We want a small marching bass drum for samba bands and school parade groups, about 1,500 a year. The player carries it for hours, hits one face with a padded mallet and damps it with the free hand. It's a mid-priced instrument that clubs buy by the half dozen, with a glossy white body. Keep it under 5 kg without the sling. It has to go in our round bag, which is 530 mm across and 420 mm deep inside.

Use standard 16 inch heads, so that bands can replace them anywhere. They fit a body 400 to 403.4 mm outside. The collar is 409 mm outside, and you pull on a flat metal lip, 409 to 418 mm in diameter, 8 mm below the playing edge. At playing pitch a head pulls about 2 kN per metre of its 400 mm edge, and nothing may bend at twice that. Players retune in the street, so allow five minutes, a 100 mm spanner and no more than 20 N of hand force. Heads stretch with age: leave 10 mm of tightening, measured between the two rims, after the first tuning. People put the drum down on its playing face, and the film must not touch the ground, whether the head is new or old.

Our sling has two snap hooks of 6 mm wire, bent to a 9 mm inside radius. Some clubs use a carrier instead, with two parallel 8 mm pins, 70 mm long, running front to back and 144 mm apart. The drum must take either. A third hook of the same kind steadies it near the playing face, off to one side. Any one hook or pin may jerk with 150 N. The drum lives outdoors in sun and rain, goes from hot vans to cold streets, and mustn't rattle.

**Design reasoning**

**What the heads and the player ask**

The heads set the main load. At 2 kN per metre on a 400 mm edge, one head pulls 2 x π x 0.4 = 2.5 kN. Twice that is 5.0 kN. The hooks set the other load, 150 N at any one point. I rate the hook points at 200 N.

The bag and the 5 kg limit bound the body. The heads fix its outside diameter, so depth and wall are what I can choose.

**Pulling both heads with the same rods**

The usual layout has lugs on the shell and short screws at each end. With six tuning points a head, that means twelve screws to turn in five minutes and twelve lugs pulling on a thin wall. The other way is to run long rods from one hoop to the other. Then there are six nuts, the shell is only squeezed, and it needs no holes for tuning. The price is that the two heads can't be tuned separately. I accept that for a street drum.

Six rods share 5.0 kN at 840 N each, and I rate them at 1 kN. Four would be quicker to tune, but each span of hoop would be half as long again, and its sag under the same line load about five times as large. Eight add two more nuts to every retune.

The rods stand on a 221 mm radius. Their faces clear the shell by 16.5 mm, so they can't buzz against it.

**A shell thick enough for its edge**

The shell is plywood, 403 mm outside, 345 mm deep and 6 mm thick. The wall has to hold the bearing edge: a 3 mm bevel inside, a 2 mm radius outside and 1 mm of flat between them. Compression hardly matters, since 6 kN on 7,480 mm² is 0.8 MPa. Two more plies would add nearly 0.6 kg and take the drum over 5 kg.

Aluminium sheet of 1.5 mm would weigh about the same, 1.8 kg, but has no thickness to cut an edge in. It would need a formed one.

The depth is 0.85 of the nominal head size. Hoops and nuts add 35 mm, which makes 380 mm overall and leaves 40 mm in the bag.

**Hoops that protect the film**

Each hoop is a 4 x 18 mm bar of S355 steel, 410 mm inside, with 0.5 mm of radial play on the collar. It stands on the head's metal lip. Its edge is 9.75 mm above the film at finger-tight and still 2.25 mm above it after the full 15 mm of take-up, if both heads stretch alike. A 15 mm bar would end up below the film.

The rods pull 14 mm outside the bar's centreline, so each post twists it with 14 N m, half to each side. That is 7 N m on 4 x 18 mm, about 85 MPa in shear or 147 MPa equivalent, against a yield of 355.

**Posts, rods and nuts**

Round posts, 13 mm across and 19 mm high, are welded to the outside of the hoops. Claws hooked over the rim would be twelve more loose pieces to rattle or lose. The rod runs 12 mm above the foot, so 1 kN gives 12 N m on a weld ring 13 mm outside and 9 mm inside. Its section modulus is 166 mm³ and the stress 72 MPa.

The twelve posts that hold the rods all have the same square eye. The rod has a square neck under its head, so it can't turn with its nut and the player needs only one spanner. One kind of post serves both ends.

The rods are 6 mm C10C steel with M6 threads, which 1 kN loads to 50 MPa. M5 would carry the pull, but M6 is twice as stiff against knocks and matches the bracket screws. Tightening to 1 kN takes about 1,000 x 0.006 / 5 = 1.2 N m, or 12 N on the spanner. The 18 mm nuts take in 6.4 mm of the rod at finger-tight and cover the rod's tip for the first 11.6 mm of take-up.

**Hanging it up**

Two top-hat brackets of 2.5 mm steel sit 19 degrees either side of the top, centred along the shell. Their 10 mm holes put the carrier pins 143.6 mm apart, which suits the 144 mm carrier within the holes' play. Legs 56 mm apart over their outsides let a 70 mm pin pass both. A hole in the top also takes a hook. That is the worst place: 200 N across a 53.5 mm span gives 2.7 N m on the 15 mm of metal beside the hole, or 171 MPa against 235.

M6 screws with wide washers and lock nuts hold each bracket to the plywood. The weight they carry therefore stays out of the tuning.

The third hook goes to a seventh post on the front hoop, midway between two rods. Its 8 mm eye is countersunk from both sides so that the curved wire can pass.

**Letting the air out**

Pressure inside must follow the weather and the trip from van to street. A brass vent with a 5 mm bore goes through the shell towards the rear. Its tail is flared inside, so it has no nut to come loose.

**Making 1,500 a year**

- **Shell:** six veneers are glued in a heated round mould, with staggered joints. Bending a 1 mm veneer to this radius strains it only 0.25 %. The tube is made long, and each end is faced and shaped on a plug. Holes are drilled before lacquering, so the lacquer reaches their edges.
- **Hoops:** flat bar is rolled, butt-welded and sized. The butt weld lies midway between two posts, where the bar isn't twisted.
- **Posts:** cold-headed with a 2 mm weld bevel, then milled, drilled and broached. The strap post is only drilled and countersunk. A jig holds each by its eye for TIG welding all round, which seals the foot before plating.
- **Rods:** head and neck are struck in a die and the thread is rolled. The thread is capped during the thick plating, so the nut still runs.
- **Brackets:** laser-cut and bent four times, with one bend radius.
- **Vent:** turned from bar.

Heads, screws, washers and nuts are bought. The steel fittings made here get 25 µm of nickel and chrome.

**Putting it together**

The posts are welded to the sized hoops, and these are plated. The vent is flared into the shell, then the brackets are screwed on while both ends are open. Heads and hoops follow, with the posts in line. The rods go in from the front until their necks sit in the eyes. Washers and greased nuts go on at the rear, and the nuts are tightened crosswise.

**Check against the brief**

- **Mass under 5 kg:** met, about 4.5 kg.
- **Bag, 530 x 420 mm:** met. The drum is 380 mm long, and its brackets reach a 474 mm circle about the axis.
- **Glossy white body:** white paint is specified; its gloss still has to be.
- **Standard heads:** not met in all weathers. The 403 mm seat leaves only 0.4 mm for lacquer, tolerance and swelling, while 0.1 mm of lacquer a side takes 0.2 mm and damp plywood that grows by 0.1 % takes another 0.4 mm. Before release the bare shell and its veneer mould must come down to 402 mm, which leaves 403.4 - 402 = 1.4 mm.
- **Twice the playing pull:** met by the sums above at 1 kN a rod; a loaded sample is still to be tested.
- **Spanner force under 20 N:** met, about 12 N at the full rating.
- **10 mm of tightening left:** met. Tuning takes about 2 mm of the 15, leaving 13.
- **Film off the ground:** met on flat ground when newly tuned, by 8.75 mm. Not assured with old heads: if the beaten one takes over 9.75 mm of the 15, its film touches. Before release the front bar must grow forward from 18 to 24 mm, with its posts left where they are. That clears at any split and adds 0.25 kg.
- **Hooks and pins, 150 N:** met by calculation at the brackets for a straight outward pull of 200 N; slanting jerks are to be tested. Not shown for the third hook, which bends the front hoop across its 4 mm; that stress must be worked out on top of the heads' pull.
- **Five-minute retune, rattles and weather:** to be tested.
- **1,500 a year at a middle price:** the processes suit the volume; not costed.

Some weak spots remain. The rear end stands on six nuts, not on its hoop. Rod tips show by up to 3.4 mm at the end of take-up and can scratch, so the nuts must become closed ones at least 21.4 mm deep inside. The flat bracket feet touch the round shell along a line, with 0.4 mm of gap at their edges, and can rock; they have to be shaped to the shell. Reaching the bracket nuts means taking off a head.

design.py (build123d, millimetres) builds the pieces and their assembly, and ends with product, the parts list, where each made piece names the folder of its shop programs. Its other words: bodies: what moves as one, the first standing still; joins: how the copies of a body hold; joints: a tree, each at 0 in the pose drawn; flexible: thin and springy; loops: pins that close a linkage; springs: their two ends; order: each copy with the way it comes from, and how far; show: about six seconds of the product at work; set: formed after fitting; yearly: how many are made in a year; spec: the ratings, loads, sizes and flows of such a product.

FILE: design.py
"""Marching bass drum, 16 inch, tuned by six rods from hoop to hoop."""
from math import acos, atan2, cos, degrees, hypot, pi, radians, sin

from build123d import *

# Shell; its outside is the standard seat of a 16 inch head
SHELL_R, SHELL_DEPTH = 201.5, 345
PLIES, PLY_T = 6, 1  # cross-grained veneers, glued up in a round mould with their joints staggered
SHELL_WALL = PLIES * PLY_T
EDGE_R, EDGE_BEVEL = 2, 3  # bearing edge: round outside, 45 degrees inside

# Standard 16 inch head: oriented polyester film, locked in an aluminium ring whose lip is rolled shut over it
FILM_T, COLLAR_R, SKIRT_DEPTH, HEM_W = 0.25, 204.25, 8, 3
RING_R, RING_W, RING_H = 203, 6, 10
RING_DROP = 8  # from the bearing edge down to the ring's lip
BATTER_JOINT, JOINT_W, JOINT_DEPTH = 188, 0.8, 0.3  # the line of the ring's closed joint
REAR_JOINT = 0

# Hoops: each centres on its head's collar and stands wholly on the ring's lip
COLLAR_PLAY = 0.5
HOOP_T, HOOP_W, HOOP_EDGE_R = 4, 18, 1
HOOP_R = COLLAR_R + FILM_T + COLLAR_PLAY + HOOP_T
HOOP_Z = SHELL_DEPTH / 2 - RING_DROP + HOOP_W / 2
RODS = 6
ROD_ANGLES = [i * 360 / RODS for i in range(RODS)]
HOOP_SEAM = 270  # the butt weld lies midway between two posts, where the bar isn't twisted

# Posts: one kind takes either end of a rod; a seventh on the batter hoop takes a strap hook
POST_D, POST_H, POST_TIP_R, EYE_H = 13, 19, 2.5, 12
WELD_BEVEL = 2  # round the foot, filled by the weld
EYE_D, EYE_AF = 6.8, 6.6  # drilled, then broached square for the rod's neck
SEAT_DEPTH, SEAT_STEP = 2, 7  # flat for the rod's head or washer, and from the eye to its step
STRAP_ANGLE = 180 / RODS
STRAP_EYE_D, STRAP_MOUTH_D = 8, 13  # countersunk from both sides, it passes the bend of a 6 mm snap hook
SEAT_Z = HOOP_Z + POST_D / 2 - SEAT_DEPTH
ROD_CIRCLE_R = HOOP_R + EYE_H

# Tension rods, with DIN 6334 M6 long nuts on ISO 7089 washers
ROD_D, ROD_L, ROD_HEAD_D, ROD_HEAD_H, ROD_HEAD_RIM = 6, 364, 13, 3.5, 1
NECK_AF, NECK_D, NECK_L = 6.2, 8.4, 5  # square neck, as on a coach bolt: the rod can't turn with its nut
THREAD_D, PITCH, THREAD_L, TIP_CHAMFER = ROD_D, 1, 30, 0.6  # M6 thread
WASHER_D, WASHER_BORE, WASHER_T = 12, 6.4, 1.6
NUT_AF, NUT_H, LONG_NUT_H, NUT_CHAMFER = 10, 5.2, 18, 0.7
TUNED, TAKE_UP = 2, 15  # past finger-tight: to the rated pull, and in all, to follow the films as they age
ROD_PULL, STRAP_PULL = 1000, 200  # rated, in newtons

# Strap brackets
BRACKET_ANGLES = [90 - 19, 90 + 19]
BRACKET_T, BRACKET_W, BRACKET_H, BRACKET_SPAN, BRACKET_L = 2.5, 25, 35, 56, 104
BEND_R, FOOT_CORNER_R = 2.5, 4
HOOK_D, HOOK_H = 10, 19  # holes for a hook or carrier pin, through both legs and the top
SCREW_PITCH, SCREW_HOLE = 80, 6.6
SCREW_HEAD_D, SCREW_HEAD_H, SCREW_HEAD_RIM = 14, 3.5, 0.8
SCREW_L = 20  # M6 like the rods
SLOT_W, SLOT_DEPTH = 1.6, 1.6
BACKING_D, BACKING_T = 18, 1.6  # ISO 7093 washer inside the shell
LOCK_COLLAR_D, LOCK_COLLAR_H = 9.4, 1.8  # ISO 7040 nut inside the shell
BACKING_R = ((SHELL_R - SHELL_WALL) ** 2 - (BACKING_D / 2) ** 2) ** 0.5

# Vent
VENT_ANGLE, VENT_Z, VENT_CHAMFER = 214, -90, 1
VENT_FLANGE_D, VENT_FLANGE_H, VENT_BOSS_D, VENT_H, VENT_BORE = 12, 1.5, 10, 7, 5
VENT_TAIL_D, VENT_HOLE, VENT_FLARE_D, VENT_FLARE_T = 6.8, 7, 9, 0.8  # flared inside

TIP_R, TIP_SIDE = HOOP_R + POST_H - POST_TIP_R, POST_D / 2 - POST_TIP_R
LEAN = 180 / RODS - degrees(atan2(TIP_SIDE, TIP_R) + acos((HOOP_R - POST_TIP_R) / hypot(TIP_R, TIP_SIDE)))


def radial(angle, r, z=0):
    """A place at radius r whose z axis points outward and whose x axis points to the rear."""
    return Rot(0, 0, angle) * Pos(r, 0, z) * Rot(0, 90, 0)


SCREW_PLACES = [(a, s * SCREW_PITCH / 2) for a in BRACKET_ANGLES for s in (1, -1)]
SHELL_HOLES = [(a, z, SCREW_HOLE) for a, z in SCREW_PLACES] + [(VENT_ANGLE, VENT_Z, VENT_HOLE)]


def make_shell():
    with BuildPart() as shell:
        with BuildSketch(Plane.XZ) as wall:
            with Locations((SHELL_R - SHELL_WALL / 2, 0)):
                Rectangle(SHELL_WALL, SHELL_DEPTH)
            chamfer(wall.vertices().group_by(Axis.X)[0], EDGE_BEVEL)
            fillet(wall.vertices().group_by(Axis.X)[-1], EDGE_R)
        revolve(axis=Axis.Z)
        for angle, z, d in SHELL_HOLES:
            with Locations(radial(angle, SHELL_R, z)):
                Hole(d / 2, 2 * SHELL_WALL)
    return shell.part


def film_face(lift=0):
    """Section under the film; lifted by the film's thickness, it takes the film in."""
    crown, fall = SHELL_R - EDGE_R, RING_DROP - EDGE_R
    slope = acos(EDGE_R / hypot(COLLAR_R - crown, fall)) - atan2(fall, COLLAR_R - crown)
    r, knee, hem = EDGE_R + lift, COLLAR_R + lift, -RING_DROP - SKIRT_DEPTH
    collar = (crown + r * cos(slope), r * sin(slope) - EDGE_R)
    with BuildSketch() as section:
        with BuildLine():
            Polyline(collar, (knee, -RING_DROP), (knee, hem), (0, hem), (0, lift), (crown, lift))
            RadiusArc((crown, lift), collar, r)
        make_face()
    return section.sketch


def film_section():
    with BuildSketch() as section:
        add(film_face(FILM_T))
        add(film_face(), mode=Mode.SUBTRACT)
        with Locations((COLLAR_R, -RING_DROP - SKIRT_DEPTH)):
            Rectangle(HEM_W, FILM_T, align=Align.MIN)
    return section.sketch


def make_head_film():
    with BuildPart() as film:
        with BuildSketch(Plane.XZ):
            add(film_section())
        revolve(axis=Axis.Z)
    return film.part


def make_head_ring():
    with BuildPart() as ring:
        with BuildSketch(Plane.XZ):
            with Locations((RING_R, -RING_DROP)):
                Rectangle(RING_W, RING_H, align=(Align.MIN, Align.MAX))
            add(film_section(), mode=Mode.SUBTRACT)
        revolve(axis=Axis.Z)
        with Locations((RING_R + RING_W, 0, -RING_DROP - RING_H / 2)):
            Box(2 * JOINT_DEPTH, JOINT_W, RING_H, mode=Mode.SUBTRACT)
    return ring.part


def make_hoop():
    """Round-edged flat bar, rolled and butt-welded."""
    with BuildPart() as hoop:
        with BuildSketch(Plane.XZ):
            with Locations((HOOP_R - HOOP_T / 2, 0)):
                RectangleRounded(HOOP_T, HOOP_W, HOOP_EDGE_R)
        revolve(axis=Axis.Z)
    return hoop.part


def make_post_blank():
    with BuildPart() as blank:
        with BuildSketch():
            Circle(POST_D / 2)
        extrude(amount=POST_H)
        fillet(blank.edges().sort_by(Axis.Z)[-1], POST_TIP_R)
        chamfer(blank.edges().sort_by(Axis.Z)[0], WELD_BEVEL)
    return blank.part


def make_rod_post():
    with BuildPart() as post:
        add(make_post_blank())
        with Locations((SEAT_DEPTH - POST_D / 2, 0, EYE_H - SEAT_STEP)):
            Box(POST_D, POST_D, POST_H, align=(Align.MAX, Align.CENTER, Align.MIN), mode=Mode.SUBTRACT)
        with Locations(Plane.YZ * Pos(0, EYE_H)):
            Hole(EYE_D / 2)
            Box(EYE_AF, EYE_AF, POST_D, mode=Mode.SUBTRACT)
    return post.part


def make_strap_post():
    with BuildPart() as post:
        add(make_post_blank())
        with Locations(*[radial(a, POST_D / 2, EYE_H) for a in (0, 180)]):
            CounterSinkHole(STRAP_EYE_D / 2, STRAP_MOUTH_D / 2, POST_D / 2, counter_sink_angle=90)
    return post.part


def dome_head(d, h, rim):
    """Half section of a round head that stands on z = 0."""
    with BuildSketch() as head:
        with BuildLine():
            Polyline((0, h), (0, 0), (d / 2, 0), (d / 2, rim))
            TangentArc((0, h), (d / 2, rim), tangent=(1, 0))
        make_face()
    return head.sketch


def make_tension_rod():
    with BuildPart() as rod:
        with BuildSketch(Plane.XZ):
            add(dome_head(ROD_HEAD_D, ROD_HEAD_H, ROD_HEAD_RIM))
            Rectangle(ROD_D / 2, ROD_L, align=(Align.MIN, Align.MAX))
        revolve(axis=Axis.Z)
        chamfer(rod.edges().sort_by(Axis.Z)[0], TIP_CHAMFER)
        with BuildSketch():
            Rectangle(NECK_AF, NECK_AF)
            Circle(NECK_D / 2, mode=Mode.INTERSECT)
        extrude(amount=-NECK_L)
    return rod.part


def make_bracket():
    leg, foot, top = (BRACKET_SPAN - BRACKET_T) / 2, BRACKET_T / 2, BRACKET_H - BRACKET_T / 2
    with BuildPart() as bracket:
        with BuildSketch(Plane.XZ):
            with BuildLine():
                FilletPolyline((-BRACKET_L / 2, foot), (-leg, foot), (-leg, top), (leg, top), (leg, foot),
                               (BRACKET_L / 2, foot), radius=BEND_R + BRACKET_T / 2)
            trace(line_width=BRACKET_T)
        extrude(amount=BRACKET_W / 2, both=True)
        tips = bracket.edges().filter_by(Axis.Z).group_by(Axis.X)
        fillet(tips[0] + tips[-1], FOOT_CORNER_R)
        with Locations(Plane.YZ * Pos(0, HOOK_H), (0, 0, BRACKET_H)):
            Hole(HOOK_D / 2)
        with GridLocations(SCREW_PITCH, 0, 2, 1):
            Hole(SCREW_HOLE / 2)
    return bracket.part


def make_vent(flared=True):
    """The plain tail has the volume of the flare that it is set to."""
    flare_as_tube = VENT_FLARE_T * (VENT_FLARE_D**2 - VENT_BORE**2) / (VENT_TAIL_D**2 - VENT_BORE**2)
    grip = SHELL_R - ((SHELL_R - SHELL_WALL) ** 2 - (VENT_FLARE_D / 2) ** 2) ** 0.5
    with BuildPart() as vent:
        with BuildSketch(Plane.XZ):
            Rectangle(VENT_FLANGE_D / 2, VENT_FLANGE_H, align=Align.MIN)
            Rectangle(VENT_BOSS_D / 2, VENT_H, align=Align.MIN)
            Rectangle(VENT_TAIL_D / 2, grip if flared else grip + flare_as_tube, align=(Align.MIN, Align.MAX))
            if flared:
                with Locations((0, -grip)):
                    Rectangle(VENT_FLARE_D / 2, VENT_FLARE_T, align=(Align.MIN, Align.MAX))
        revolve(axis=Axis.Z)
        chamfer(vent.edges().sort_by(Axis.Z)[-1], VENT_CHAMFER)
        Hole(VENT_BORE / 2)
    return vent.part


def make_screw():
    with BuildPart() as screw:
        with BuildSketch(Plane.XZ):
            add(dome_head(SCREW_HEAD_D, SCREW_HEAD_H, SCREW_HEAD_RIM))
            Rectangle(THREAD_D / 2, SCREW_L, align=(Align.MIN, Align.MAX))
        revolve(axis=Axis.Z)
        with Locations((0, 0, SCREW_HEAD_H)):
            Box(SLOT_W, SCREW_HEAD_D, 2 * SLOT_DEPTH, mode=Mode.SUBTRACT)
    return screw.part


def make_washer(d, t):
    with BuildPart() as washer:
        with BuildSketch():
            Circle(d / 2)
            Circle(WASHER_BORE / 2, mode=Mode.SUBTRACT)
        extrude(amount=t)
    return washer.part


def make_nut(h, locking=False):
    with BuildPart() as nut:
        with BuildSketch(Plane.XZ) as blank:
            Rectangle(NUT_AF / 2 / cos(pi / 6), h, align=Align.MIN)
            chamfer(blank.vertices().group_by(Axis.X)[-1], NUT_CHAMFER)
        revolve(axis=Axis.Z)
        with BuildSketch():
            RegularPolygon(NUT_AF / 2, 6, major_radius=False)
        extrude(amount=h, mode=Mode.INTERSECT)
        if locking:
            with BuildSketch(Plane.XY.offset(h)):
                Circle(LOCK_COLLAR_D / 2)
            extrude(amount=LOCK_COLLAR_H)
            chamfer(nut.edges().sort_by(Axis.Z)[-1], NUT_CHAMFER)
        Hole(THREAD_D / 2)
    return nut.part


# The drum's own z axis points out of the batter head
DRUM = Pos(0, 0, HOOP_R) * Rot(90, 0, 0) * Rot(0, 0, LEAN)
BATTER, REAR = DRUM, DRUM * Rot(180, 0, 0)
HEADS = [end * Pos(0, 0, SHELL_DEPTH / 2) * Rot(0, 0, a) for end, a in ((BATTER, BATTER_JOINT), (REAR, REAR_JOINT))]
BATTER_SEATS = [BATTER * Rot(0, 0, a) * Pos(ROD_CIRCLE_R, 0, SEAT_Z) for a in ROD_ANGLES]
REAR_SEATS = [REAR * Rot(0, 0, -a) * Pos(ROD_CIRCLE_R, 0, SEAT_Z) for a in ROD_ANGLES]
INSIDE_SEATS = [DRUM * radial(a, BACKING_R, z) * Rot(180, 0, 0) for a, z in SCREW_PLACES]

if __name__ == "__main__":
    film, ring, hoop, post = make_head_film(), make_head_ring(), make_hoop(), make_rod_post()
    rod, bracket, screw = make_tension_rod(), make_bracket(), make_screw()
    washer, backing = make_washer(WASHER_D, WASHER_T), make_washer(BACKING_D, BACKING_T)
    nut, lock_nut = make_nut(LONG_NUT_H), make_nut(NUT_H, locking=True)
    assembly = Compound(children=[
        DRUM * make_shell(),  # Shell-1
        DRUM * radial(VENT_ANGLE, SHELL_R, VENT_Z) * make_vent(),  # Vent-1
        *[DRUM * radial(a, SHELL_R) * bracket for a in BRACKET_ANGLES],  # Strap bracket
        *[DRUM * radial(a, SHELL_R + BRACKET_T, z) * screw for a, z in SCREW_PLACES],  # Bracket screw
        *[seat * backing for seat in INSIDE_SEATS],  # Backing washer
        *[seat * Pos(0, 0, BACKING_T) * lock_nut for seat in INSIDE_SEATS],  # Lock nut
        *[head * film for head in HEADS],  # Head film
        *[head * ring for head in HEADS],  # Head ring
        *[end * Pos(0, 0, HOOP_Z) * Rot(0, 0, HOOP_SEAM) * hoop for end in (BATTER, REAR)],  # Hoop
        *[BATTER * radial(a, HOOP_R, HOOP_Z) * post for a in ROD_ANGLES],  # Rod post
        *[REAR * radial(-a, HOOP_R, HOOP_Z) * post for a in ROD_ANGLES],  # Rod post
        BATTER * radial(STRAP_ANGLE, HOOP_R, HOOP_Z) * make_strap_post(),  # Strap post-1
        *[seat * rod for seat in BATTER_SEATS],  # Tension rod
        *[seat * washer for seat in REAR_SEATS],  # Rod washer
        *[seat * Pos(0, 0, WASHER_T) * nut for seat in REAR_SEATS],  # Tuning nut
    ])


def copies(name, count):
    return [f"{name}-{i + 1}" for i in range(count)]


def outward(angle, sign=1):
    return [sign * cos(radians(angle + LEAN)), 0, sign * sin(radians(angle + LEAN))]


TO_FRONT, TO_REAR = [0, -1, 0], [0, 1, 0]
POSTS = copies("Rod post", 2 * RODS)
BATTER_POSTS, REAR_POSTS = POSTS[:RODS], POSTS[RODS:]
TENSION_RODS, WASHERS, NUTS = copies("Tension rod", RODS), copies("Rod washer", RODS), copies("Tuning nut", RODS)
TIGHT = 360 * TAKE_UP / PITCH
HEAD = "drum head 16 inch, 250 um oriented polyester film in a crimped aluminium ring"


def turn_nuts(take_up, seconds):
    return {"move": {"tune 1": 360 * take_up / PITCH}, "seconds": seconds}


def hoop_steps(hoop, posts, angles):
    return [{"put": [hoop]}] + [{"put": [p], "from": outward(a), "travel": 10} for p, a in zip(posts, angles)]


def screw_steps(n, angle):
    return [{"put": [f"Bracket screw-{n}"], "from": outward(angle), "travel": 30},
            {"put": [f"Backing washer-{n}"], "from": outward(angle, -1), "travel": 20},
            {"put": [f"Lock nut-{n}"], "from": outward(angle, -1), "travel": 20}]


product = {
    "name": "Marching bass drum, 16 inch",
    "yearly": 1500,
    "pieces": {
        "Shell": {"folder": "shell", "material": "plywood", "finish": "#f0f0ea paint"},
        "Vent": {"folder": "vent", "material": "brass C260", "finish": "brass", "set": True},
        "Strap bracket": {"folder": "strap_bracket", "material": "mild steel S235", "finish": "chrome"},
        # A hoop's own butt weld, and its sizing after that, stand in its process and not under joins
        "Hoop": {"folder": "hoop", "material": "structural steel S355", "finish": "chrome"},
        "Rod post": {"folder": "rod_post", "material": "cold-heading steel C10C", "finish": "chrome"},
        "Strap post": {"folder": "strap_post", "material": "cold-heading steel C10C", "finish": "chrome"},
        "Tension rod": {"folder": "tension_rod", "material": "cold-heading steel C10C", "finish": "chrome",
                        "threads": [{"male": True, "d": THREAD_D, "pitch": PITCH,
                                     "from": [0, 0, THREAD_L - ROD_L], "to": [0, 0, -ROD_L]}]},
        # Film and ring are one bought head; the resin inside the ring is left undrawn
        "Head film": {"bought": HEAD, "material": "PET", "finish": "#c4c2be plastic", "grams": 52, "flexible": True},
        "Head ring": {"bought": HEAD, "material": "aluminium 6063-T6", "finish": "aluminium", "grams": 140},
        "Bracket screw": {"bought": "slotted truss head screw M6x20", "material": "steel", "finish": "chrome", "grams": 7,
                          "threads": [{"male": True, "d": THREAD_D, "pitch": PITCH, "from": [0, 0, 0], "to": [0, 0, -SCREW_L]}]},
        "Backing washer": {"bought": "wide washer ISO 7093, 6.4 x 18 x 1.6", "material": "steel", "finish": "zinc steel", "grams": 3},
        "Lock nut": {"bought": "ISO7040 M6"},
        "Rod washer": {"bought": "ISO7089 M6", "finish": "chrome"},
        "Tuning nut": {"bought": "long hexagon nut DIN 6334, M6 x 18", "material": "steel", "finish": "chrome", "grams": 8,
                       "threads": [{"male": False, "d": THREAD_D, "pitch": PITCH, "from": [0, 0, 0], "to": [0, 0, LONG_NUT_H]}]},
    },
    "bodies": {
        "shell": ["Shell-1", "Head film-1", "Head film-2"],
        "batter hoop": ["Hoop-1", "Head ring-1", "Strap post-1", *BATTER_POSTS],
        "rear hoop": ["Hoop-2", "Head ring-2", *REAR_POSTS, *WASHERS],
        **{f"rod {i}": [rod] for i, rod in enumerate(TENSION_RODS, 1)},
        **{f"nut {i}": [nut] for i, nut in enumerate(NUTS, 1)},
    },
    "joins": [
        ["Vent-1", "Shell-1", "stake"],  # the tail is flared like an eyelet's
        # An indexing jig holds each post by a pin through its eye, square to the sized hoop. It is TIG welded all round
        # from outside: the bevel is filled and capped by a 1 mm fillet, which seals the foot before plating.
        *[[post, "Hoop-1", "weld"] for post in BATTER_POSTS + ["Strap post-1"]],
        *[[post, "Hoop-2", "weld"] for post in REAR_POSTS],
    ],
    # All joints are at 0 with the nuts finger-tight. Each nut turns on its washer and draws its rod in, so the hoops
    # close on the shell, each by half the take-up. Thread friction under the films' pull keeps the tuning.
    "joints": [
        {"name": "batter draw", "type": "slide", "on": "shell", "moves": "batter hoop", "at": [0, -HOOP_Z, HOOP_R],
         "axis": TO_REAR, "range": [0, TAKE_UP / 2]},
        {"name": "rear draw", "type": "slide", "on": "shell", "moves": "rear hoop", "at": [0, HOOP_Z, HOOP_R],
         "axis": TO_FRONT, "range": [0, TAKE_UP / 2]},
        # Back past 0 the nuts only run off their rods, for a change of head
        *[{"name": f"tune {i}", "type": "hinge", "on": "rear hoop", "moves": f"nut {i}", "at": list(seat.position),
           "axis": TO_FRONT, "range": [0, TIGHT]} for i, seat in enumerate(REAR_SEATS, 1)],
        *[{"name": f"thread {i}", "type": "screw", "on": f"nut {i}", "moves": f"rod {i}", "at": list(seat.position),
           "axis": TO_REAR, "pitch": PITCH, "range": [0, TIGHT]} for i, seat in enumerate(REAR_SEATS, 1)],
    ],
    # Each rod pulls the batter hoop by its head, and a flat of its neck keeps it from turning.
    "loops": [{"between": ["batter hoop", f"rod {i}"], "at": list((seat * Pos(NECK_AF / 2, 0, 0)).position), "axis": TO_FRONT}
              for i, seat in enumerate(BATTER_SEATS, 1)],
    # Each film stays on its bearing edge and is stretched by its ring; it lifts the hoop as the nuts are eased
    "springs": [{"copy": film, "from": ["shell", list(head.position)],
                 "to": [hoop, list((head * Pos(0, 0, -RING_DROP - SKIRT_DEPTH)).position)]}
                for film, head, hoop in zip(copies("Head film", 2), HEADS, ("batter hoop", "rear hoop"))],
    "order": [
        {"group": "batter hoop", "steps": hoop_steps("Hoop-1", BATTER_POSTS + ["Strap post-1"], ROD_ANGLES + [STRAP_ANGLE])},
        {"group": "rear hoop", "steps": hoop_steps("Hoop-2", REAR_POSTS, ROD_ANGLES)},
        {"put": ["Shell-1"]},
        {"put": ["Vent-1"], "from": outward(VENT_ANGLE), "travel": 20},
        *[{"put": [f"Strap bracket-{n}"], "from": outward(a), "travel": 20} for n, a in enumerate(BRACKET_ANGLES, 1)],
        *[step for n, (a, _) in enumerate(SCREW_PLACES, 1) for step in screw_steps(n, a)],
        {"put": ["Head film-1", "Head ring-1"], "from": TO_FRONT, "travel": 40},
        {"put": ["Head film-2", "Head ring-2"], "from": TO_REAR, "travel": 40},
        {"put": ["@batter hoop"], "from": TO_FRONT, "travel": 40},
        {"put": ["@rear hoop"], "from": TO_REAR, "travel": 40},
        {"put": TENSION_RODS, "from": TO_FRONT, "travel": ROD_L + 10},
        {"put": WASHERS, "from": TO_REAR, "travel": 20},
        {"put": NUTS, "from": TO_REAR, "travel": 20},
    ],
    "show": [turn_nuts(TUNED, 3), turn_nuts(0, 3)],
    "spec": {
        "size": [455, 380, 442], "grams": 4500,
        "work": [{"drive": "tune 1", "by": "hand", "out": "rear draw", "travel": TAKE_UP / 2}],
        # The rods' rating holds for all six at once; a nut's torque is a fifth of pull times diameter
        "loads": [*[{"on": post, "newtons": ROD_PULL, "way": TO_REAR} for post in BATTER_POSTS],
                  *[{"on": post, "newtons": ROD_PULL, "way": TO_FRONT} for post in REAR_POSTS],
                  {"joint": "tune 1", "newton_metres": ROD_PULL * THREAD_D / 5 / 1000},
                  *[{"on": f"Strap bracket-{n}", "newtons": STRAP_PULL, "way": outward(a)} for n, a in enumerate(BRACKET_ANGLES, 1)],
                  {"on": "Strap post-1", "newtons": STRAP_PULL, "way": outward(STRAP_ANGLE)}],
    },
}
